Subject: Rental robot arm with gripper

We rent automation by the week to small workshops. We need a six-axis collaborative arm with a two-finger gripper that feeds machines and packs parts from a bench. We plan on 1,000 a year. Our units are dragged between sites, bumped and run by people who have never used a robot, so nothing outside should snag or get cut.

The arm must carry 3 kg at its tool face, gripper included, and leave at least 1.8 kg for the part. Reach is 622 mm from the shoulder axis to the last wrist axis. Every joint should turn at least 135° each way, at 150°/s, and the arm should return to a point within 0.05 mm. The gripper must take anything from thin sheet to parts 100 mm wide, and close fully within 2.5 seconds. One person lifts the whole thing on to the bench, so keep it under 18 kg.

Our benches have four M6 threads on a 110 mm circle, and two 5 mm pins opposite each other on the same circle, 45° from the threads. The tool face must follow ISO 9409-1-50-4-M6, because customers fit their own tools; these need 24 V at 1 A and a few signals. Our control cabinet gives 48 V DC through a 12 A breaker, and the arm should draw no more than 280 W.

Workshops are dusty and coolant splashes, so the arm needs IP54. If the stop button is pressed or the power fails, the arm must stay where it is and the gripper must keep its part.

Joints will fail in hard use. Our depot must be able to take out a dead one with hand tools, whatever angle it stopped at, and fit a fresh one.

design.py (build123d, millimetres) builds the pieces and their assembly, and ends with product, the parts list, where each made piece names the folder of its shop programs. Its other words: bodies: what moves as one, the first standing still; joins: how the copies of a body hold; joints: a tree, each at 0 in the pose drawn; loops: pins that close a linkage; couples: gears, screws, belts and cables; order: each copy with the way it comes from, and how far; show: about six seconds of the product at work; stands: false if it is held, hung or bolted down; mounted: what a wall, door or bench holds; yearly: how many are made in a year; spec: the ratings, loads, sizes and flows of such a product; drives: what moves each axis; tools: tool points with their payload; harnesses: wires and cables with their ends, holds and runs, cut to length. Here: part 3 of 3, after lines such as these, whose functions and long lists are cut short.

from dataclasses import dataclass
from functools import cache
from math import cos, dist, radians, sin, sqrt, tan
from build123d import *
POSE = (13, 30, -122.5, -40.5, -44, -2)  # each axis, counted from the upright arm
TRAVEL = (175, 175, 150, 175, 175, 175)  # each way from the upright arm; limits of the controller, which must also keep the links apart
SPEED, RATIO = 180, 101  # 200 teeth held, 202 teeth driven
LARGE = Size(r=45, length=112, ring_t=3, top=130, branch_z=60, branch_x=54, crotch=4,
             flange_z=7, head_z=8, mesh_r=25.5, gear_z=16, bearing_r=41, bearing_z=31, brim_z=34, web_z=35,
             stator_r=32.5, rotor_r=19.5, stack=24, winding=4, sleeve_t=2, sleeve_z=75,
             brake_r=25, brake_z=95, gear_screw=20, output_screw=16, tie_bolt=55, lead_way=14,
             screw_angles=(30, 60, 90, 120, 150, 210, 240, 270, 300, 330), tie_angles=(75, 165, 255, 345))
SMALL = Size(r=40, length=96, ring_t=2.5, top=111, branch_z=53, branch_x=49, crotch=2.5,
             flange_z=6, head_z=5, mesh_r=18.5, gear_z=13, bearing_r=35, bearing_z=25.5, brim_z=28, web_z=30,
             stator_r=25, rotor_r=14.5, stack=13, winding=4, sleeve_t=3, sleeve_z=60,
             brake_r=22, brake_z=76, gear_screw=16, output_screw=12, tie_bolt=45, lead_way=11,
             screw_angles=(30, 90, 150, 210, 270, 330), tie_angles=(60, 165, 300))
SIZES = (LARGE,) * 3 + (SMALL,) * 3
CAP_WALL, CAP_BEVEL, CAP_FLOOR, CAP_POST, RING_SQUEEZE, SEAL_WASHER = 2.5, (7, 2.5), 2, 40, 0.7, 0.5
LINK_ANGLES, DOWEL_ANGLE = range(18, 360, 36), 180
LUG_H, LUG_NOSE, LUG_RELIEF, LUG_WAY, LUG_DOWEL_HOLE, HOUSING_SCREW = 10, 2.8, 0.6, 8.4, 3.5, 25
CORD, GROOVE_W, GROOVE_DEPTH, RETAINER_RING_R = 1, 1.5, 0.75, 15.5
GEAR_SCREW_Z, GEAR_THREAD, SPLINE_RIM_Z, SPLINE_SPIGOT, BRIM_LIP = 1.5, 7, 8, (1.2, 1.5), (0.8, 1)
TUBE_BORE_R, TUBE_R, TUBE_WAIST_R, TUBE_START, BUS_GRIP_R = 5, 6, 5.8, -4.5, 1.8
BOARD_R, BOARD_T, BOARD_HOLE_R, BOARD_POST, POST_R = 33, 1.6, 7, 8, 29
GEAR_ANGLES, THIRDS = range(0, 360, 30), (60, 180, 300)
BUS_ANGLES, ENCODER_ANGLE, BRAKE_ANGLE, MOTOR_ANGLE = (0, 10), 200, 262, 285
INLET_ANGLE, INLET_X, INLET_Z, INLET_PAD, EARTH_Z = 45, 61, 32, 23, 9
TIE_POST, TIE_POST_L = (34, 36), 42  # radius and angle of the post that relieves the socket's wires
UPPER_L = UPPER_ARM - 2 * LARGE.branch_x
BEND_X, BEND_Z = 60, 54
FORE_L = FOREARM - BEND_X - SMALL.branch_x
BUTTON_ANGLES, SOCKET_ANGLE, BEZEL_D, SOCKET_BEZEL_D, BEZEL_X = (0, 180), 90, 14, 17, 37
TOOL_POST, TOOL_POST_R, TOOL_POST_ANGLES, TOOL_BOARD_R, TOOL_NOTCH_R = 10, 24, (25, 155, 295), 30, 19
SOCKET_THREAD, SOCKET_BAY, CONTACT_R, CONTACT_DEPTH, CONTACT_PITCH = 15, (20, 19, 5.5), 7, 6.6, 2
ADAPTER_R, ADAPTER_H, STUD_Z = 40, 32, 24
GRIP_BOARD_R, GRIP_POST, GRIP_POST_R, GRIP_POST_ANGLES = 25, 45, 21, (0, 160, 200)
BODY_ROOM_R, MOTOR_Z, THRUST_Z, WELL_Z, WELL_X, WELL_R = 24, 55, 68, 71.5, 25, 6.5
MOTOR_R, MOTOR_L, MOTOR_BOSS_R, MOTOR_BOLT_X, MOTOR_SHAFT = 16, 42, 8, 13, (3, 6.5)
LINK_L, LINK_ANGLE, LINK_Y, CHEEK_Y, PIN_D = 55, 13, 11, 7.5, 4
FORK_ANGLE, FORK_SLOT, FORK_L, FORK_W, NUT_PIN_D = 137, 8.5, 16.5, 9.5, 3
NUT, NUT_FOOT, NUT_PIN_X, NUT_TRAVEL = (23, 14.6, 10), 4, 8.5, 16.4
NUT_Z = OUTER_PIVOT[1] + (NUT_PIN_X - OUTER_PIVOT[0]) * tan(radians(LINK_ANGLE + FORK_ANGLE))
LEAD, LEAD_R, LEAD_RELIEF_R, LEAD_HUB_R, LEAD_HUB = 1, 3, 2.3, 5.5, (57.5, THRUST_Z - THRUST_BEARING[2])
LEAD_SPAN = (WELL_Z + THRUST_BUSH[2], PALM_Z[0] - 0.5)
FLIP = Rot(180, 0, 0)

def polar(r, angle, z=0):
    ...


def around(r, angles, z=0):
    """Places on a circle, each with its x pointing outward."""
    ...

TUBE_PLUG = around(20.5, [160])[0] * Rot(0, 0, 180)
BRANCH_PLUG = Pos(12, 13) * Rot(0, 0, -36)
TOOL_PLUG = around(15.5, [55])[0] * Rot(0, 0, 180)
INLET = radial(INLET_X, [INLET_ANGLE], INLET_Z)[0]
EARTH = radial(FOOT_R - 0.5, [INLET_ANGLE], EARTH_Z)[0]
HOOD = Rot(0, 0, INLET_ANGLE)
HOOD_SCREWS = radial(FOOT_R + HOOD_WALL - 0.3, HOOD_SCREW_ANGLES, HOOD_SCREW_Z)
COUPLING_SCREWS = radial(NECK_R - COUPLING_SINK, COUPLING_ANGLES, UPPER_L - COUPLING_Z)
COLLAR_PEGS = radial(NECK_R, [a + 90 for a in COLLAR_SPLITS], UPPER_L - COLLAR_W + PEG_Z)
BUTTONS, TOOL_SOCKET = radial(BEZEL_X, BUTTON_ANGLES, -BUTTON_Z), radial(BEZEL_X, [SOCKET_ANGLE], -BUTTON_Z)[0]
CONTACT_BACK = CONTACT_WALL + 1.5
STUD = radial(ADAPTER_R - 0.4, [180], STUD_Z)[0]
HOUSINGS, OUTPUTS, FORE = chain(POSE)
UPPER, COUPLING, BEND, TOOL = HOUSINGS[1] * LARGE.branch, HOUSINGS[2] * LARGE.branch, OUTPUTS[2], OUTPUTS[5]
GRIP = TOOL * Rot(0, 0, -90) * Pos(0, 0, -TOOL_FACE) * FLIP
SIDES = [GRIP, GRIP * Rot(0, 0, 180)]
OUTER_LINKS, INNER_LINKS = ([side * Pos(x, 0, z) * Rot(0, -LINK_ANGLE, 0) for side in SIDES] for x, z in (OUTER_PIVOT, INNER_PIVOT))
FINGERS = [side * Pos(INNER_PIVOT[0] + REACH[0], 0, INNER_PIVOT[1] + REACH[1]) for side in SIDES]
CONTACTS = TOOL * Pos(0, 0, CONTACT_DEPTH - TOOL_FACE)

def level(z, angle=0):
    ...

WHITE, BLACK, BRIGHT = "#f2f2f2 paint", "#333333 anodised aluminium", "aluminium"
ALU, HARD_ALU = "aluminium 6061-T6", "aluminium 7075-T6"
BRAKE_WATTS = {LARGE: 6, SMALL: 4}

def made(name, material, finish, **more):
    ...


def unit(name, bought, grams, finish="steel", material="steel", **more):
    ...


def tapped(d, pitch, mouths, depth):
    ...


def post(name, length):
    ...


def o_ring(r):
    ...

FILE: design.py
def joint_pieces(s):
    big = s is LARGE
    n, pick = "Large" if big else "Small", lambda large, small: large if big else small
    # Gear set, roller bearing and output seal come from the gear maker: stock teeth and races, with rims and holes to order
    gear = f"strain wave reducer set, hat type, size {pick(20, 14)}, 100:1"
    roller = f"sealed crossed roller bearing {2 * s.mesh_r:g} x {2 * s.bearing_r} x {s.bearing_z - s.gear_z:g}"
    motor = f"frameless servo motor 48 V {pick(320, 100)} W, {pick(1.03, 0.32)} N m at 3000 rpm, with thermistor"
    brake = f"spring-applied brake 48 V {BRAKE_WATTS[s]} W, {pick(1.0, 0.3)} N m"
    return {
        **made(f"{n} housing", "aluminium A380", WHITE),
        **made(f"{n} cap", "PC-ABS", "#f2f2f2 plastic"),
        **made(f"{n} cap ring", "silicone", "#f0542d plastic"),
        **made(f"{n} motor case", ALU, BRIGHT),
        **made(f"{n} output flange", HARD_ALU, BLACK),
        **made(f"{n} cable tube", "stainless steel 304", "stainless steel"),
        **made(f"{n} rotor shaft", "alloy steel 42CrMo4", "steel"),
        **made(f"{n} end shield", ALU, BRIGHT),
        **made(f"{n} drive board", "FR4", "green plastic"),
        **unit(f"{n} circular spline", gear, pick(85, 47)),
        **unit(f"{n} flexspline", gear, pick(50, 31)),
        **unit(f"{n} wave generator", gear, pick(100, 33)),
        **unit(f"{n} output bearing inner", roller, pick(125, 85),
               threads=tapped(3, 0.5, [p * FLIP for p in around(s.gear_bolt_r, GEAR_ANGLES, s.gear_z)], GEAR_THREAD)),
        **unit(f"{n} output bearing outer", roller, pick(200, 150), threads=tapped(3, 0.5, around(s.bolt_r, s.bolt_angles, s.bearing_z), 9)),
        **unit(f"{n} output seal", f"rotary lip seal {2 * s.drive_r} x {2 * s.seal_r:g} x 4, NBR", 4, "black rubber", "rubber NBR"),
        **unit(f"{n} stator", motor, pick(465, 170), "copper"),
        **unit(f"{n} rotor", motor, pick(168, 37), "blackened steel"),
        **unit(f"{n} brake", brake, pick(170, 90), "blackened steel"),
        **unit(f"{n} brake hub", brake, pick(9, 5)),
        **unit(f"{n} brake disc", brake, 6),
        **post(f"{n} reader post", s.reader_z - s.shield_z),
        f"{n} gear screw": {"bought": f"ISO4762 M3x{s.gear_screw}"},
        f"{n} output screw": {"bought": f"ISO4017 M3x{s.output_screw}"},
        f"{n} tie bolt": {"bought": f"ISO4762 M3x{s.tie_bolt}"},
        f"{n} reader dowel": {"bought": f"ISO2338 3x{s.reader_dowel}"},
        f"{n} brim O-ring": o_ring(s.brim_ring_r),
        f"{n} flange O-ring": o_ring(s.flange_ring_r),
    }


# Screws and posts go in with thread lock, which seals their holes too; the caps' screws go in dry, on nylon washers.
# Link seats, the circular splines' spigots, tool head and base plate are closed with flange sealant. Neither compound, nor the gears' grease, is listed
STANDARD = {
    "Rotor bearing inner": "BEARING 6803", "Rotor bearing outer": "BEARING 6803", "Tube bearing inner": "BEARING 6801", "Tube bearing outer": "BEARING 6801",
    "Base plate screw": "ISO7380 M3x8", "Hood screw": "ISO7380 M3x8", "Earth screw": "ISO4762 M4x6", "Housing screw": f"ISO4762 M3x{HOUSING_SCREW}", "Link screw": "ISO4762 M3x12",
    "Retainer screw": "ISO7380 M2.5x6", "Brake screw": "ISO4762 M2.5x10", "Reader screw": "ISO4762 M2x3", "Cap screw": "ISO4762 M2.5x6",
    "Board screw": "ISO4762 M2.5x6", "Coupling screw": "ISO10642 M4x10", "Tool head screw": "ISO4762 M2.5x30", "Adapter screw": "ISO4762 M6x16",
    "Body screw": "ISO4762 M4x12", "Motor screw": "ISO4762 M3x20", "Lock nut": "ISO4035 M6", "Palm screw": "ISO4762 M2x6",
    "Tip screw": "ISO4762 M4x10", "Seat dowel": "ISO2338 3x8", "Drive dowel": "ISO2338 3x8", "Tool head dowel": "ISO2338 3x8",
    "Body dowel": "ISO2338 3x8", "Forearm dowel": "ISO2338 2x8", "Adapter dowel": "ISO2338 6x10",
    "Nut pin": "ISO2338 3x22", "Pivot pin": "ISO2338 4x30", "Stay pin": "ISO2338 2.5x22", "Knuckle clip": "DIN6799 3.2",
}
GEAR_MOTOR = "brushless gear motor 24 V 20 W with Hall sensors, 8:1, 0.25 N m at 500 rpm"
LEAD_THREAD = {"d": 2 * LEAD_R, "pitch": LEAD}
PIECES = {
    **made("Base", "aluminium A356", WHITE),
    **made("Base plate", "aluminium 5052-H32", BRIGHT),
    **made("Plug hood", "PC-ABS", "#f2f2f2 plastic"),
    **joint_pieces(LARGE),
    **joint_pieces(SMALL),
    **made("Retaining plate", ALU, BRIGHT),
    **made("Motor disc hub", ALU, BRIGHT),
    **made("Output disc hub", ALU, BRIGHT),
    **made("Reader plate", ALU, BRIGHT),
    **made("Encoder board", "FR4", "green plastic"),
    **made("Upper arm tube", ALU, WHITE),
    **made("Coupling ring", ALU, BRIGHT),
    **made("Collar half", "PC-ABS", "#f2f2f2 plastic"),
    **made("Elbow bend", "aluminium A356", WHITE),
    **made("Forearm tube", ALU, WHITE),
    **made("Tool base", ALU, BRIGHT),
    **made("Tool flange", ALU, BRIGHT),
    **made("Tool board", "FR4", "green plastic"),
    **made("Gripper adapter", ALU, BLACK),
    **made("Gripper board", "FR4", "green plastic"),
    **made("Gripper body", ALU, BLACK),
    **made("Gripper cover", "PC-ABS", "#383838 plastic"),
    **made("Lead screw", "stainless steel 303", "stainless steel",
           threads=[{"male": True, **LEAD_THREAD, "from": [0, 0, LEAD_SPAN[0]], "to": [0, 0, LEAD_SPAN[1]]}]),
    **made("Lead nut", "phosphor bronze", "bronze", threads=[{"male": False, **LEAD_THREAD, "from": [0, 0, -NUT_FOOT], "to": [0, 0, NUT[2] - NUT_FOOT]}]),
    **made("Palm", ALU, BLACK),
    **made("Outer link", HARD_ALU, BLACK),
    **made("Inner link", HARD_ALU, BLACK),
    **made("Finger", HARD_ALU, BLACK),
    **made("Fingertip", ALU, BRIGHT),
    **made("Finger pad", "rubber NBR", "black rubber"),
    **unit("Knuckle pin", "headed hinge pin 4 x 24 with clip groove, stainless", 2.6, "stainless steel"),
    **unit("Drive pin", "slotted spring pin ISO 8752, 2 x 10", 0.15, material="spring steel"),
    **unit("Base socket", "M17 panel socket, 8 contacts, 8 A each, earthed shell", 30, "nickel", "brass",
           threads=[{"male": True, "d": 16, "pitch": 1.5, "from": [0, 0, 0], "to": [0, 0, -13]}]),
    **unit("Button", "push button 24 V 0.1 A with ring light, M10, IP65", 5, "stainless steel",
           threads=[{"male": True, "d": 10, "pitch": 0.75, "from": [0, 0, 0], "to": [0, 0, -10]}]),
    **unit("Tool socket", "M12 flush socket, 8 contacts, 2 A", 10, "nickel", "brass",
           threads=[{"male": True, "d": SOCKET_THREAD, "pitch": 1, "from": [0, 0, 0], "to": [0, 0, -10]}, *tapped(12, 1, level(2.8), 6.5)]),
    "Retainer O-ring": o_ring(RETAINER_RING_R),
    **unit("Shaft seal", "rotary lip seal 17 x 23 x 3, NBR", 1, "black rubber", "rubber NBR"),
    **unit("Inner seal", "rotary lip seal 15 x 21 x 3, NBR", 1, "black rubber", "rubber NBR"),
    **unit("Sealing washer", "nylon sealing washer 2.5 x 4.6 x 0.5", 0.01, "#f2f2f2 plastic", "PA66"),
    **unit("Shaft ring", "spiral retaining ring for a 17 mm shaft, 0.5 thick", 0.3, material="spring steel"),
    **unit("Wave spring", "wave spring for a 26 mm bore, 2 mm free, 30 N at 1 mm", 0.5, material="spring steel"),
    **unit("Motor encoder disc", "reflective incremental encoder disc 40 x 49", 1.6, "chrome", "glass"),
    **unit("Output encoder disc", "reflective absolute encoder disc 24 x 36", 1.4, "chrome", "glass"),
    **unit("Cable guard ring", "tube end grommet for 12 x 1 tube", 0.3, "black rubber", "rubber EPDM"),
    **unit("Bus clamp", "split strain relief grommet 3.6 x 14 x 1.6", 0.7, "black rubber", "rubber EPDM"),
    **unit("Tool bus clamp", "split cable insert 3.6 x 10 x 4", 0.3, "black rubber", "rubber EPDM"),
    **unit("Contact plate", "sealed ring contact connector for spring pins, 4 contacts, 2 A, IP67", 1, "#383838 plastic", "PA66"),
    **unit("Spring pin block", "spring pin connector, 4 contacts at 2 mm, 2 A, 16 mm free", 0.8, "brass", "brass"),
    **post("Cap post", CAP_POST),
    **post("Gripper board post", GRIP_POST),
    **post("Board post", BOARD_POST),
    **post("Tool board post", TOOL_POST),
    **post("Tie post", TIE_POST_L),
    **unit("Gripper motor", GEAR_MOTOR, 180, threads=tapped(3, 0.5, around(MOTOR_BOLT_X, (0, 180)), 5)),
    **unit("Gripper motor shaft", GEAR_MOTOR, 4),
    **unit("Thrust bearing race", "ball thrust bearing F6-12M, 6 x 12 x 4.5", 1.4),
    **unit("Thrust bearing seat", "ball thrust bearing F6-12M, 6 x 12 x 4.5", 0.8),
    **unit("Thrust bush", "flanged plain bush 6 x 8 x 4", 1.3, "bronze", "bronze"),
    **unit("Tip bush", "plain bush 3 x 4.5 x 4", 0.3, "bronze", "bronze"),
    **unit("Knuckle bush", "plain bush 4 x 5.5 x 14", 1.3, "bronze", "bronze"),
    **{name: {"bought": standard} for name, standard in STANDARD.items()},
}
PIECES["Body screw"]["finish"] = "brass"  # yellow zinc on steel

# ---------------------------------------------------------------- bodies, joins and axes
AXES = ("base", "shoulder", "elbow", "wrist 1", "wrist 2", "wrist 3")
LINKS = ("foot", "turret", "upper arm", "forearm", "wrist 1 link", "wrist 2 link", "tool head")
HANDS = ("right", "left")
# How many of each piece a joint has, by what it turns with
WITH_HOUSING = {"housing": 1, "cap": 1, "cap ring": 1, "motor case": 1, "output bearing outer": 1, "flexspline": 1, "output seal": 1, "stator": 1,
                "end shield": 1, "brake": 1, "reader post": 3, "reader dowel": 2, "Cap post": 4, "Rotor bearing outer": 2, "Tube bearing outer": 1,
                "Retaining plate": 1, "Shaft seal": 1, "brim O-ring": 2, "Retainer O-ring": 1, "Wave spring": 1, "Reader plate": 1, "Encoder board": 1,
                "drive board": 1, "Board post": 3, "Housing screw": lambda s: len(s.screw_angles), "tie bolt": lambda s: len(s.tie_angles),
                "Drive dowel": 1, "Retainer screw": 3, "Brake screw": 3, "Reader screw": 2, "Sealing washer": 4, "Cap screw": 4, "Board screw": 3,
                "Bus clamp": 1}
WITH_OUTPUT = {"output flange": 1, "cable tube": 1, "circular spline": 1, "output bearing inner": 1, "gear screw": 12, "Tube bearing inner": 1,
               "Output disc hub": 1, "Output encoder disc": 1, "Cable guard ring": 1, "Inner seal": 1, "flange O-ring": 1, "output screw": 10,
               "Seat dowel": 1}
WITH_ROTOR = {"rotor shaft": 1, "rotor": 1, "wave generator": 1, "brake hub": 1, "brake disc": 1, "Rotor bearing inner": 2, "Shaft ring": 1,
              "Motor disc hub": 1, "Motor encoder disc": 1}
PER_JOINT = WITH_HOUSING | WITH_OUTPUT | WITH_ROTOR
UPPER_SEAT, COUPLING_SEAT, FORE_SEAT = 6, 7, 8


def how_many(j, piece):
    count = PER_JOINT[piece]
    return count(SIZES[j]) if callable(count) else count


def copies(j, *pieces):
    """The copies of these pieces in joint j. A name in small letters comes in both sizes."""
    names = []
    for piece in pieces:
        name, first = (piece, 0) if piece[0].isupper() else (f"{'Large' if SIZES[j] is LARGE else 'Small'} {piece}", SIZES.index(SIZES[j]))
        names += run(name, how_many(j, piece), 1 + sum(how_many(k, piece) for k in range(first, j)))
    return names


def link_screws(seat):
    return run("Link screw", len(LINK_ANGLES), 1 + len(LINK_ANGLES) * (seat - UPPER_SEAT))


def run(name, count, first=1):
    return [f"{name}-{first + k}" for k in range(count)]


def one(j, piece, k=0):
    return copies(j, piece)[k]


def at(frame, x=0, y=0, z=0):
    return [round(v, 4) for v in (frame * Pos(x, y, z)).position]


def way(frame, x=0, y=0, z=1):
    return [round(v, 7) for v in ((frame * Pos(x, y, z)).position - frame.position).normalized()]


def housing_link(j):
    """Housings 1 and 2 turn on their outputs; the others stand, and turn what follows."""
    return LINKS[j + (j < 2)]


SEAT_OWNERS = ["Base-1", one(0, "housing"), "Elbow bend-1", one(4, "housing"), one(5, "housing"), "Tool base-1",
               one(1, "housing"), one(2, "housing"), one(3, "housing")]
BODIES = {link: [] for link in LINKS}
JOINS = [[one(k, "Seat dowel"), owner, "press"] for k, owner in enumerate(SEAT_OWNERS)]
JOINTS, COUPLES, DRIVES = [], [], []

for j, (axis, frame, s) in enumerate(zip(AXES, HOUSINGS, SIZES)):
    BODIES[housing_link(j)] += copies(j, *WITH_HOUSING)
    BODIES[LINKS[j + (j >= 2)]] += copies(j, *WITH_OUTPUT)
    BODIES[f"{axis} rotor"] = copies(j, *WITH_ROTOR)
    for piece, holder, how in (
            ("Drive dowel", "motor case", "press"), ("reader dowel", "end shield", "press"),
            ("stator", "motor case", "glue"), ("rotor", "rotor shaft", "glue"), ("wave generator", "rotor shaft", "glue"),
            ("Rotor bearing inner", "rotor shaft", "press"), ("cable tube", "output flange", "glue"), ("Cable guard ring", "cable tube", "press"),
            ("output seal", "housing", "press"), ("Shaft seal", "Retaining plate", "press"), ("Tube bearing outer", "Reader plate", "press"),
            ("Inner seal", "output flange", "press"), ("Motor disc hub", "rotor shaft", "glue"), ("Motor encoder disc", "Motor disc hub", "glue"),
            ("Output disc hub", "cable tube", "glue"), ("Output encoder disc", "Output disc hub", "glue")):
        JOINS += [[copy, one(j, holder), how] for copy in copies(j, piece)]
    line = {"type": "hinge", "at": at(frame, z=(s.gear_z + s.bearing_z) / 2), "axis": way(frame)}
    JOINTS += [{"name": axis, **line, "on": LINKS[j], "moves": LINKS[j + 1], "range": [-TRAVEL[j] - POSE[j], TRAVEL[j] - POSE[j]]},
               {"name": f"{axis} rotor", **line, "on": housing_link(j), "moves": f"{axis} rotor"}]
    COUPLES.append({"follows": f"{axis} rotor", "drive": axis, "ratio": -RATIO if j < 2 else RATIO,
                    "between": copies(j, "wave generator", "flexspline" if j < 2 else "circular spline"), "unit": True})
    # The gears' permissible average and peak torques; the motors give 1.03 and 0.32 N m x 101 x 0.66 = 68 and 21 N m without end
    DRIVES.append({"joint": axis, "by": copies(j, "stator", "rotor"), "rated": 64 if s is LARGE else 10, "peak": 107 if s is LARGE else 36,
                   "speed": SPEED, "brake": True})

BODIES["foot"] += ["Base-1", "Base plate-1", "Base socket-1", "Tie post-1", "Earth screw-1", *run("Base plate screw", 4),
                   "Plug hood-1", *run("Hood screw", 2)]
BODIES["upper arm"] += ["Upper arm tube-1", "Coupling ring-1", *run("Coupling screw", 10), *run("Collar half", 2),
                        *link_screws(UPPER_SEAT), one(UPPER_SEAT, "Seat dowel"), *link_screws(COUPLING_SEAT), one(COUPLING_SEAT, "Seat dowel")]
BODIES["forearm"] += ["Elbow bend-1", "Forearm dowel-1", "Forearm tube-1", *link_screws(FORE_SEAT), one(FORE_SEAT, "Seat dowel")]
GRIP_POSTS, GRIP_BOARD_SCREWS, TOOL_BOARD_SCREWS = run("Gripper board post", 3), run("Board screw", 3, 19), run("Board screw", 3, 22)
BODIES["tool head"] += ["Tool base-1", "Tool flange-1", "Tool socket-1", "Contact plate-1", "Tool board-1", *run("Tool head screw", 8), *run("Button", 2),
                        *run("Tool board post", 3), *TOOL_BOARD_SCREWS, "Adapter dowel-1", "Gripper adapter-1", *run("Adapter screw", 4),
                        "Earth screw-2", *GRIP_POSTS, "Gripper board-1", *GRIP_BOARD_SCREWS, "Gripper body-1", *run("Body screw", 4),
                        *run("Gripper cover", 2), "Gripper motor-1", *run("Motor screw", 2), "Palm-1", "Thrust bush-1", *run("Palm screw", 4),
                        *run("Pivot pin", 4), "Tip bush-1", "Thrust bearing seat-1", "Spring pin block-1", "Tool bus clamp-1",
                        "Tool head dowel-1", "Body dowel-1"]
BODIES["lead screw"] = ["Gripper motor shaft-1", "Drive pin-1", "Lead screw-1", "Thrust bearing race-1", "Lock nut-1"]
BODIES["lead nut"] = ["Lead nut-1", *run("Nut pin", 2)]
JOINS += [["Elbow bend-1", "Forearm tube-1", "glue"],  # toughened epoxy on bare, blasted faces; the elbow's 107 N m shear it with 1.2 MPa
          ["Forearm dowel-1", "Elbow bend-1", "glue"], ["Tool head dowel-1", "Tool base-1", "press"], ["Body dowel-1", "Gripper adapter-1", "press"],
          ["Adapter dowel-1", "Tool flange-1", "press"],  # m6 in the standard's H7: only tapped in, and shut in by the adapter
          ["Contact plate-1", "Tool flange-1", "glue"], ["Spring pin block-1", "Gripper board-1", "solder"],
          *([one(j, "Bus clamp"), one(j, "drive board"), "snap"] for j in range(6)), ["Tool bus clamp-1", one(5, "cable tube"), "press"],
          ["Thrust bush-1", "Gripper body-1", "press"], ["Tip bush-1", "Palm-1", "press"], ["Drive pin-1", "Gripper motor shaft-1", "press"],
          ["Lock nut-1", "Lead screw-1", "glue"],  # set to 0.03 of end play, on strong thread lock
          *([half, "Upper arm tube-1", "glue"] for half in run("Collar half", 2)),  # on a peg and adhesive tape that peels off
          *([cover, "Gripper body-1", "glue"] for cover in run("Gripper cover", 2)),  # on pegs and adhesive tape that peels off
          *([pin, "Gripper body-1", "press"] for pin in run("Pivot pin", 4)), *([pin, "Lead nut-1", "press"] for pin in run("Nut pin", 2))]
JOINTS += [{"name": "grip", "type": "slide", "on": "tool head", "moves": "lead nut", "at": at(GRIP, z=NUT_Z), "axis": way(GRIP, z=-1), "range": [0, NUT_TRAVEL]},
           {"name": "lead screw", "type": "hinge", "on": "tool head", "moves": "lead screw", "at": at(GRIP, z=MOTOR_Z), "axis": way(GRIP)}]
COUPLES.append({"follows": "lead screw", "drive": "grip", "ratio": 360 / LEAD, "between": ["Lead screw-1", "Lead nut-1"]})
# 0.25 N m on the self-locking M6 x 1 screw and its ball thrust bearing give 370 N at the nut at friction 0.17, and 1.5 A give 690 N:
# 39 and 73 N a jaw at mid stroke. The leverage rises toward both ends, where the board lowers the current to keep the set force.
# Screw, bearing, guide and forks run in MoS2 grease.
DRIVES.append({"joint": "grip", "by": ["Gripper motor-1", "Gripper motor shaft-1"], "rated": 370, "peak": 690, "speed": 8})
LOOPS = []
for k, (hand, side) in enumerate(zip(HANDS, SIDES)):
    n, pin_way = k + 1, way(side, 0, -1, 0)
    outer, inner, finger = f"{hand} outer link", f"{hand} inner link", f"{hand} finger"
    BODIES[outer], BODIES[inner] = [f"Outer link-{n}", f"Stay pin-{n}"], [f"Inner link-{n}"]
    BODIES[finger] = [f"Finger-{n}", f"Fingertip-{n}", f"Tip screw-{n}", f"Finger pad-{n}",
                      *(copy for piece in ("bush", "pin", "clip") for copy in run(f"Knuckle {piece}", 2, 2 * k + 1))]
    JOINS += [[f"Stay pin-{n}", f"Outer link-{n}", "press"], [f"Finger pad-{n}", f"Fingertip-{n}", "glue"],
              *([bush, f"Finger-{n}", "press"] for bush in run("Knuckle bush", 2, 2 * k + 1))]
    JOINTS += [{"name": outer, "type": "hinge", "on": "tool head", "moves": outer, "at": at(OUTER_LINKS[k]), "axis": pin_way},
               {"name": inner, "type": "hinge", "on": "tool head", "moves": inner, "at": at(INNER_LINKS[k]), "axis": pin_way},
               {"name": finger, "type": "hinge", "on": outer, "moves": finger, "at": at(OUTER_LINKS[k], LINK_L), "axis": pin_way}]
    LOOPS += [{"between": [finger, inner], "at": at(FINGERS[k]), "axis": pin_way},
              {"between": [outer, "lead nut"], "type": "slot", "at": at(side, NUT_PIN_X, 0, NUT_Z), "axis": pin_way,
               "along": way(OUTER_LINKS[k] * Rot(0, -FORK_ANGLE, 0), 1, 0, 0)}]


# ---------------------------------------------------------------- order of assembly
def put(names, frame, travel=40, toward=(0, 0, 1)):
    return {"put": [names] if isinstance(names, str) else names, "from": way(frame, *toward), "travel": travel}


def aside(name, steps, frame, travel, toward=(0, 0, 1)):
    """Builds a group, and puts it."""
    return [{"group": name, "steps": steps}, put(f"@{name}", frame, travel, toward)]


def past_forearm(name, peg):
    """A collar half comes in at the middle of the upper arm, goes up along it, and is pushed on to its peg's hole."""
    moves = ((peg, 20), (UPPER, -UPPER_L / 2), (peg, 40))
    return {"put": [name], "path": [[far * v for v in way(frame)] for frame, far in moves]}


def joint_steps(j):
    """A drive is built, run in and zeroed on the bench, and goes on or comes off its link closed, at any angle and without power.

    Before the tie bolts are drawn tight, the output bearing is set in the pilots' play to run true with the wave generator's seat within 0.015.
    The drive's ten captive output screws lie open all round to a 5.5 mm spanner. The housing then slides over it and hides them,
    and is screwed to it from the cap side, down the notches of the end shield.
    """
    frame, name, c = HOUSINGS[j], AXES[j], lambda *pieces: copies(j, *pieces)
    front, rear = ([one(j, "Rotor bearing inner", k), one(j, "Rotor bearing outer", k)] for k in (0, 1))
    drive = [
        {"put": c("motor case")}, put(c("Drive dowel"), frame, 50), put(c("stator"), frame, 60),
        *aside(f"{name} shaft", [{"put": c("rotor shaft")}, put(c("rotor"), frame, 60), put(rear, frame)], frame, 120),
        put(front, frame, 50, BACK), {"put": c("Shaft ring"), "in_place": "wound"}, put(c("Retainer O-ring"), frame, 50, BACK),
        *aside(f"{name} retainer", [{"put": c("Retaining plate")}, put(c("Shaft seal"), frame, 20, BACK)], frame, 50, BACK),
        *(put(names, frame, 50, BACK) for names in (c("Retainer screw"), one(j, "brim O-ring"), c("flexspline"))),
        *aside(f"{name} bearing", [{"put": c("output bearing inner", "output bearing outer")}, put(one(j, "brim O-ring", 1), frame)], frame, 50, BACK),
        put(c("Wave spring"), frame, 60),
        *aside(f"{name} shield", [{"put": c("end shield")}, put(c("reader dowel"), frame)], frame, 60), put(c("tie bolt"), frame, 80),
        *(put(c(piece), frame, 30, BACK) for piece in ("circular spline", "wave generator")),
        *aside(f"{name} output", [{"put": c("output flange")}, *(put(c(piece), frame) for piece in ("Inner seal", "flange O-ring", "cable tube")),
                                  put(c("Cable guard ring"), frame, 20, BACK), put(c("output screw"), frame)], frame, 120, BACK),
        put(c("gear screw"), frame, 40, BACK),
        put(c("brake", "brake hub", "brake disc"), frame, 50), put(c("Brake screw"), frame, 50),
        *(put(c(piece), frame, 50) for piece in ("Motor disc hub", "Motor encoder disc", "Output disc hub", "Output encoder disc", "reader post")),
        *aside(f"{name} reader", [{"put": c("Reader plate")}, put(c("Tube bearing inner", "Tube bearing outer"), frame, 20, BACK),
                                  put(c("Encoder board"), frame), put(c("Reader screw"), frame)], frame, 40),
        *(put(c(piece), frame, 60) for piece in ("Board post", "Cap post")),
    ]
    return [put(c("Seat dowel"), frame), *aside(f"{name} drive", drive, frame, 30),
            *aside(f"{name} shell", [{"put": c("housing")}, put(c("output seal"), frame, 20, BACK)], frame, 130),
            put(c("Housing screw"), frame, 110), *(put(c(piece), frame, 60) for piece in ("drive board", "Board screw", "Bus clamp"))]


BACK, FRONT = (0, 0, -1), (0, 1, 0)
TOOL_STEPS = [
    {"put": ["Tool flange-1"]}, put("Contact plate-1", TOOL),
    *(put(name, TOOL * place, 25) for name, place in zip([*run("Button", 2), "Tool socket-1"], [*BUTTONS, TOOL_SOCKET])),
    put(run("Tool board post", 3), TOOL), put("Tool board-1", TOOL), put(TOOL_BOARD_SCREWS, TOOL),
]
HAND_STEPS = [
    {"put": ["Gripper body-1"]}, put("Thrust bush-1", GRIP, 50),
    *aside("spindle", [{"put": ["Lead screw-1"]}, put(["Thrust bearing race-1", "Thrust bearing seat-1"], GRIP, 50)], GRIP, 90, BACK),
    put("Lock nut-1", GRIP, 50),
    *aside("gear motor", [{"put": ["Gripper motor-1", "Gripper motor shaft-1"]}, put("Drive pin-1", GRIP, 30, (1, 0, 0))], GRIP, 40, BACK),
    put(run("Motor screw", 2), GRIP, 70), put(GRIP_POSTS, GRIP, 60, BACK),
    *aside("hand board", [{"put": ["Gripper board-1"]}, put("Spring pin block-1", GRIP, 20, BACK)], GRIP, 20, BACK),
    put(GRIP_BOARD_SCREWS, GRIP, 30, BACK), put("Lead nut-1", GRIP),
    *(step for k, hand in enumerate(HANDS) for step in aside(
        f"{hand} lever", [{"put": [f"Outer link-{k + 1}"]}, put(f"Stay pin-{k + 1}", GRIP, 30, FRONT)], GRIP, 50)),
    put(run("Nut pin", 2), GRIP, 60, FRONT),
    *aside("palm", [{"put": ["Palm-1"]}, put("Tip bush-1", GRIP, 40, BACK)], GRIP, 45),
    *(put(run("Palm screw", 2, 2 * k + 1), side, 40, FRONT) for k, side in enumerate(SIDES)),
    put(run("Inner link", 2), GRIP), put(run("Pivot pin", 4), GRIP, 60, FRONT),
    *(step for k, hand in enumerate(HANDS) for step in aside(f"{hand} jaw", [
        {"put": [f"Finger-{k + 1}"]}, put(run("Knuckle bush", 2, 2 * k + 1), GRIP, 30, FRONT), put(f"Fingertip-{k + 1}", GRIP),
        put(f"Tip screw-{k + 1}", GRIP, 50), put(f"Finger pad-{k + 1}", SIDES[k], 20, (-1, 0, 0))], SIDES[k], 40, (1, 0, 0))),
    put(run("Knuckle pin", 4), GRIP, 60, FRONT), put(run("Knuckle clip", 4), GRIP, 8, (-1, 0, 0)),
    *(put(f"Gripper cover-{k + 1}", side, 30, FRONT) for k, side in enumerate(SIDES)),
]
ORDER = [
    {"put": ["Base-1"]}, put("Base socket-1", INLET), put("Earth screw-1", EARTH), put("Tie post-1", Location(), 70, BACK),
    put("Plug hood-1", HOOD, 70, (1, 0, 0)), *(put(name, HOOD * place, 20) for name, place in zip(run("Hood screw", 2), HOOD_SCREWS)),
    *joint_steps(0), *joint_steps(1),
    put("Base plate-1", Location(), 20, BACK), put(run("Base plate screw", 4), Location(), 20, BACK),
    put(copies(UPPER_SEAT, "Seat dowel"), UPPER), put("Upper arm tube-1", UPPER), put(link_screws(UPPER_SEAT), UPPER, 190),
    *aside("outer arm", [
        {"put": ["Tool base-1"]}, put("Tool head dowel-1", TOOL, 20, BACK), *joint_steps(5),
        # The split clamp goes round the laid bus; the flange is plugged on its service loop, and then closes the tool head
        put("Tool bus clamp-1", TOOL, 30, BACK), *aside("tool flange", TOOL_STEPS, TOOL, 45, BACK), put(run("Tool head screw", 8), TOOL, 50, BACK),
        *joint_steps(4), *joint_steps(3),
        put(copies(FORE_SEAT, "Seat dowel"), FORE), put("Forearm tube-1", FORE), put(link_screws(FORE_SEAT), FORE, 150),
        *aside("bend", [{"put": ["Elbow bend-1"]}, put("Forearm dowel-1", FORE, 40, BACK)], FORE, 40),
        *joint_steps(2),
        put(copies(COUPLING_SEAT, "Seat dowel"), COUPLING), put("Coupling ring-1", COUPLING), put(link_screws(COUPLING_SEAT), COUPLING),
    ], UPPER, 40),
    *(put(name, UPPER * place, 20) for name, place in zip(run("Coupling screw", 10), COUPLING_SCREWS)),
    *(past_forearm(name, UPPER * place) for name, place in zip(run("Collar half", 2), COLLAR_PEGS)),
    *(put(copies(j, piece), HOUSINGS[j]) for j in range(6) for piece in ("cap ring", "cap", "Sealing washer", "Cap screw")),
    put("Adapter dowel-1", GRIP), put("Gripper adapter-1", GRIP), put(run("Adapter screw", 4), GRIP, 50), put("Earth screw-2", GRIP * STUD, 20),
    put("Body dowel-1", GRIP), *aside("hand", HAND_STEPS, GRIP, 40), put(run("Body screw", 4), GRIP, 100),
]


# ---------------------------------------------------------------- wiring
# 48 V, 12 A on two wires a pole, with CAN and two stop lines: from the control box by the base socket, through the six drive boards
#   to the tool board (Bus 1 to 7). Shoulder and elbow would take 10.5 A to lift the rated load at full speed; the controller slows them to hold the arm to 280 W.
# 12 V, 1 A, and 3.3 V, 0.3 A: made on each drive board, for its gate drivers, controller and encoders.
# 24 V, 1.5 A: made on the tool board, for the tool socket and, with RS485, for the contact plate (Gripper supply) and the gripper's spring pins.
# A joint's motor runs on the bridge of its drive board (J3), its brake on three switches in series (J4), its encoders on J5, its thermistor on J6.
# The gripper's motor and Hall sensors run on the gripper board (J2), the buttons on the tool board (J2, J3), the contact plate on its J5.
# Fuses: the box's 12 A breaker for the bus, a time-lag one before each bridge, 0.5 A before each brake, 1.5 A at the tool board's inlet,
#   and an electronic one of 1.8 A behind the 24 V converter.
# The stop button's two contacts feed STOP1 and STOP2. Without either, and whatever the bus and the firmware do, the brakes lose their current
#   at once and hold after about 25 ms, the bridges lose their gate supply after 100 ms, and the gripper and the tool socket lose their 24 V at once.
#   The box's contactor opens last; its brake chopper, on the arm's side, holds the bus under 56 V.
MOTOR_WIRES = {LARGE: ("AWG20 PTFE", 5.7), SMALL: ("AWG22 PTFE", 2.2)}
BRIDGE_FUSES = {LARGE: 6, SMALL: 3}  # the leads bear 6.7 and 5 A, the plug 6 A
BUS_AMPS = (12, 12, 10, 7, 5, 3, 0.9)
BUS_NETS, BUS_COLOURS = "+48V GND STOP1 CANH +48V GND CANL STOP2", "red black orange yellow red black green violet"
# The gripper's plug has six ways, so that it and the buttons' four-way plugs can't be swapped. Two 1 A contacts a pole bear its 1.5 A peak.
GRIPPER_NETS = "+24V +24V GND GND RS485_A RS485_B"
CONTACT_WIRES = {"+24V": ("b.1", "AWG28 PTFE red", 0.45), "GND": ("b.2", "AWG28 PTFE black", 0.45),
                 "RS485_A": ("b.3", "AWG28 PTFE yellow", 0.05), "RS485_B": ("b.4", "AWG28 PTFE green", 0.05)}
TAIL, CLAMP_TAIL = 31, 14  # from the tie to the branch-side plug, and from the clamp to the tube-side plug
SLEEVE = {LARGE: 44, SMALL: 32.5}  # braid over the casting's edges


def socket(j, ref):
    return {"board": one(j, "drive board"), "ref": ref}


def tube_socket(j):
    """The crimped contacts pass the cable tube bare, and click into their housing above it."""
    return {**socket(j, "J1"), "out": way(HOUSINGS[j] * TUBE_PLUG, 1, 0, 0), "fitted_in_place": True}


def branch_socket(j):
    return {**socket(j, "J2"), "out": way(HOUSINGS[j] * BRANCH_PLUG, 1, 0, 0)}


def round_at(frame, r, angle, z):
    return at(frame, *polar(r, angle, z))


def wires(nets, size, colours, amps):
    return [[net, f"a.{k + 1}", f"b.{k + 1}", f"{size} {colour}", load] for k, (net, colour, load) in enumerate(zip(nets.split(), colours.split(), amps))]


def harness(name, after, a, via, b, cores, cover=None, **holds):
    runs = [{"via": ["a", *via, "b"], "cover": cover} if cover else ["a", *via, "b"]]
    return {"name": name, "after": after, "ends": {"a": a, "b": b}, "holds": holds, "runs": runs, "wires": cores}


def bus(k, j, b, *runs, a=None, **holds):
    """Loose, fine-stranded PTFE wires, which bear 2,500 degrees of twist a metre. They are clamped untwisted at the middle of an axis's range."""
    pins = list(enumerate(zip(BUS_NETS.split(), BUS_COLOURS.split()), 1))
    cores = [[net, f"a.{n}", f"b.{n}", *((f"AWG20 PTFE flex {colour}", BUS_AMPS[k] / 2) if net in ("+48V", "GND") else (f"AWG26 PTFE flex {colour}", 0.05))]
             for n, (net, colour) in pins if "CAN" not in net]
    # CAN runs on a pair with no jacket and a lay of 20 mm, which an axis's turn changes by a tenth at most
    pair = {"kind": "2xAWG26 PTFE twisted pair, torsion-rated robot cable", "d": 1.75, "from": "a", "to": "b",
            "cores": [[net, str(n), str(n), colour, 0.05] for n, (net, colour) in pins if "CAN" in net]}
    return {"name": f"Bus {k + 1}", "after": "@outer arm" if a else one(j, "Bus clamp"), "ends": {"a": a or tube_socket(j), "b": b},
            "holds": holds, "runs": list(runs), "wires": cores, "cables": [pair]}


def clamp(j):
    return {"by": one(j, "Bus clamp"), "at": at(HOUSINGS[j], z=SIZES[j].board_z), "along": way(HOUSINGS[j])}


def down_tube(j):
    """From the clamp through the cable tube, where the joint's turn is taken as twist."""
    return [at(HOUSINGS[j], z=z) for z in (SIZES[j].tube_z / 2, 5)]


def tie(j):
    # The tie goes round its post open, and is drawn tight once the bus is laid
    return {"tie": one(j, "reader post", 2), "after": one(j, "reader post", 2),
            "at": at(HOUSINGS[j], 30, -2.6, SIZES[j].reader_z - 6.5), "along": way(HOUSINGS[j])}


def up_branch(j):
    """In by the window of the branch, and up through the end shield's notch."""
    s = SIZES[j]
    return [at(HOUSINGS[j], s.r - 2, 0, s.branch_z + 3), at(HOUSINGS[j], s.stator_r + s.sleeve_t + 4, 0, s.sleeve_z)]


def over_board(j):
    return [at(HOUSINGS[j], 31, 0, SIZES[j].board_z - 2)]


def last_screw(j):
    return one(j, "Board screw", 2)


def solder_cups(copy, frame, back, r, count):
    return {"on": copy, "by": "solder", "at": at(frame, z=-back), "out": way(frame, z=-1),
            "pins": {str(k + 1): round_at(frame, r, 45 + 360 * k / count, -back) for k in range(count)}}


def leads(copy, frame, r, angle, z, pitch):
    return {"on": copy, "by": "lead", "at": round_at(frame, r, angle, z), "out": way(frame, *polar(1, angle)),
            "row": way(frame, *polar(1, angle - 90)), "pitch": pitch}


# Each bus cable is fed through its link as that link goes on; it is listed at the step where both ends can be plugged
def across_joint(k, j, to, free, *via):
    """From the tube side of joint j to the branch side of a neighbouring joint, sleeved from the window to the tie."""
    s = SIZES[to]
    mouth = {"at": at(HOUSINGS[to], s.branch_x - 3, 0, s.branch_z), "along": way(HOUSINGS[to], -1, 0, 0)}
    return bus(k, j, branch_socket(to), ["a", CLAMP_TAIL, "clamp", free, *down_tube(j), *via, "mouth"],
               {"via": ["mouth", SLEEVE[s], *up_branch(to), "tie"], "cover": "braid"}, ["tie", TAIL, *over_board(to), "b"],
               clamp=clamp(j), mouth=mouth, tie=tie(to))


BASE_TIE = {"tie": "Tie post-1", "at": polar(TIE_POST[0], INLET_ANGLE, INLET_Z + 1), "along": polar(1, INLET_ANGLE)}
TOOL_CLAMP = {"by": "Tool bus clamp-1", "at": at(TOOL, z=TUBE_START + 2), "along": way(TOOL), "after": "Tool bus clamp-1"}
SERVICE_LOOP = [at(TOOL, *point) for point in ((6, -6, -11), (8, -16, -9), (-2, -22, -9), (-10, -15, -11), (-6, -8, -13))]
HARNESSES = [
    bus(0, 0, solder_cups("Base socket-1", INLET, 13, 4.5, 8),
        ["a", CLAMP_TAIL, "clamp", 190, *down_tube(0), polar(8, INLET_ANGLE, INLET_Z + 10), "tie", 13.5, "b"], clamp=clamp(0), tie=BASE_TIE),
    across_joint(1, 1, 0, 122),
    bus(2, 1, branch_socket(2), ["a", TAIL, *over_board(1), "tie"], ["far", TAIL, *over_board(2), "b"],
        {"via": ["tie", 282, *up_branch(1)[::-1], at(UPPER, z=UPPER_L / 2), *up_branch(2), "far"], "cover": "tape"},
        a=branch_socket(1), tie=tie(1), far=tie(2)),
    across_joint(3, 2, 3, 350, at(BEND, 14, 0, 14 - BEND_Z), at(FORE, z=FORE_L), at(FORE, z=10)),
    across_joint(4, 3, 4, 102),
    across_joint(5, 4, 5, 102),
    bus(6, 5, {"board": "Tool board-1", "ref": "J1", "out": way(TOOL * TOOL_PLUG, 1, 0, 0)},
        ["a", CLAMP_TAIL, "clamp", 100, *down_tube(5), "far", 70, *SERVICE_LOOP, "b"], clamp=clamp(5), far=TOOL_CLAMP),
]
for j, (axis, frame, s) in enumerate(zip(AXES, HOUSINGS, SIZES)):
    name, (gauge, amps) = axis.capitalize(), MOTOR_WIRES[s]
    HARNESSES += [
        harness(f"{name} motor", one(j, "Wave spring"), leads(one(j, "stator"), frame, s.stator_r - 1.6, MOTOR_ANGLE, s.stack_z + s.stack + 2, 1.6),
                [54 if s is LARGE else 50, round_at(frame, s.stator_r + 4.5, MOTOR_ANGLE, s.shield_z - 2), round_at(frame, 32.5, MOTOR_ANGLE, s.board_z - 2)],
                {**socket(j, "J3"), "after": last_screw(j)}, wires("W V U", gauge, "blue yellow brown", [amps] * 3)),
        harness(f"{name} thermistor", one(j, "Wave spring"), leads(one(j, "stator"), frame, s.stator_r - 1.6, MOTOR_ANGLE, s.stack_z + s.stack + 3.3, 1),
                [60 if s is LARGE else 55, round_at(frame, s.stator_r + 3, MOTOR_ANGLE + 4, s.shield_z - 2), round_at(frame, 32.5, MOTOR_ANGLE + 4, s.board_z - 2)],
                {**socket(j, "J6"), "after": last_screw(j)}, wires("TEMP GND", "AWG30 PTFE", "white black", [0.001] * 2)),
        harness(f"{name} brake", last_screw(j), leads(one(j, "brake"), frame, s.brake_r, BRAKE_ANGLE, s.brake_z - 5, 1.2),
                [31 if s is LARGE else 33, round_at(frame, 30, BRAKE_ANGLE, s.reader_z), round_at(frame, 30.5, BRAKE_ANGLE, s.board_z)],
                socket(j, "J4"), wires("48V_BRAKE BRAKE", "AWG26 PTFE", "red white", [0.13] * 2)),
        harness(f"{name} encoders", last_screw(j), {"board": one(j, "Encoder board"), "ref": "J1", "after": one(j, "Reader screw")},
                [15, round_at(frame, 32, ENCODER_ANGLE, s.board_z - 1.5)],
                socket(j, "J5"), wires("+3V3 GND ENC_A ENC_B ENC_Z SCK MISO CS", "AWG30 PTFE", "red black white green yellow blue grey orange", [0.06] * 2 + [0.005] * 6)),
    ]
HARNESSES += [
    *(harness(f"Button {k + 1}", TOOL_BOARD_SCREWS[-1], {**solder_cups(f"Button-{k + 1}", TOOL * place, 10, 2, 4), "after": "Tool socket-1"},
              [22, round_at(TOOL, 20, BUTTON_ANGLES[k], -22)], {"board": "Tool board-1", "ref": f"J{k + 2}"},
              wires(f"KEY{k + 1} GND LAMP{k + 1} GND", "AWG28 PTFE", "white black green black", [0.01] * 4)) for k, place in enumerate(BUTTONS)),
    harness("Tool socket", TOOL_BOARD_SCREWS[-1], {**solder_cups("Tool socket-1", TOOL * TOOL_SOCKET, 10, 2.75, 8), "after": "Tool socket-1"},
            [30, round_at(TOOL, 20, SOCKET_ANGLE, -22), at(TOOL, 1.5, 16, -14.5)], {"board": "Tool board-1", "ref": "J4"},
            wires("+24V GND DI1 DI2 DO1 DO2 AI AO", "AWG26 PTFE", "white brown green yellow grey pink blue red", [1.5, 1.5, 0.01, 0.01, 0.3, 0.3, 0.01, 0.01])),
    harness("Gripper supply", TOOL_BOARD_SCREWS[-1], {"board": "Tool board-1", "ref": "J5"},
            [35, at(TOOL, 0, -20, -21), at(TOOL, 0, -10, -27)], {**solder_cups("Contact plate-1", CONTACTS * FLIP, CONTACT_BACK, 2, 4), "after": "Tool socket-1"},
            [[net, f"a.{pin}", *CONTACT_WIRES[net]] for pin, net in enumerate(GRIPPER_NETS.split(), 1)], "twisted"),
    harness("Gripper motor", GRIP_BOARD_SCREWS[-1], {"board": "Gripper board-1", "ref": "J2"},
            [45, *(round_at(GRIP, 20, angle, ADAPTER_H) for angle in (80, 55))], leads("Gripper motor-1", GRIP, MOTOR_R, 40, MOTOR_Z - MOTOR_L + 5, 1),
            wires("W V U +3V3 GND HALL_U HALL_V HALL_W", "AWG26 PTFE", "blue yellow brown red black white green grey", [0.9] * 3 + [0.02] * 2 + [0.005] * 3)),
]
ABOVE, AT_TABLE = {"shoulder": -28, "elbow": 38, "wrist 1": 48}, {"shoulder": -40, "elbow": 24, "wrist 1": 22}

product = {
    "name": "Six-axis collaborative robot arm with two-finger gripper",
    "yearly": 1000,
    "pieces": PIECES,
    "bodies": BODIES,
    "joins": JOINS,
    "joints": JOINTS,
    "loops": LOOPS,
    "couples": COUPLES,
    "drives": DRIVES,
    "tools": [{"on": "Gripper body-1", "at": at(GRIP, z=150), "payload_kg": 2.1}],  # the arm's 3 kg, less 0.9 kg of gripper
    "harnesses": HARNESSES,
    "order": ORDER,
    "show": [
        {"move": {"base": -40, **ABOVE, "wrist 2": -46, "wrist 3": 45}, "seconds": 1.4},
        {"move": AT_TABLE, "seconds": 0.7},
        {"move": {"grip": 13}, "seconds": 1.7},
        {"move": ABOVE, "seconds": 0.7},
        {"move": {"base": 140, "wrist 3": -90}, "seconds": 2},
        {"move": AT_TABLE, "seconds": 0.7},
        {"move": {"grip": 0}, "seconds": 1.7},
        {"move": ABOVE, "seconds": 0.7},
        {"move": {axis: 0 for axis in AXES}, "seconds": 1.8},
    ],
    "stands": False,
    "mounted": ["Base-1"],
    "spec": {"grams": 15900, "volts": 48, "watts": 280,  # 15 kg of arm, and an estimated 0.9 kg of gripper
             "ip": 54,  # of the arm; the gripper's linkage and screw lie open
             "mates": [["Base-1", "PCD 110"], ["Tool flange-1", "PCD 50"]]},
}
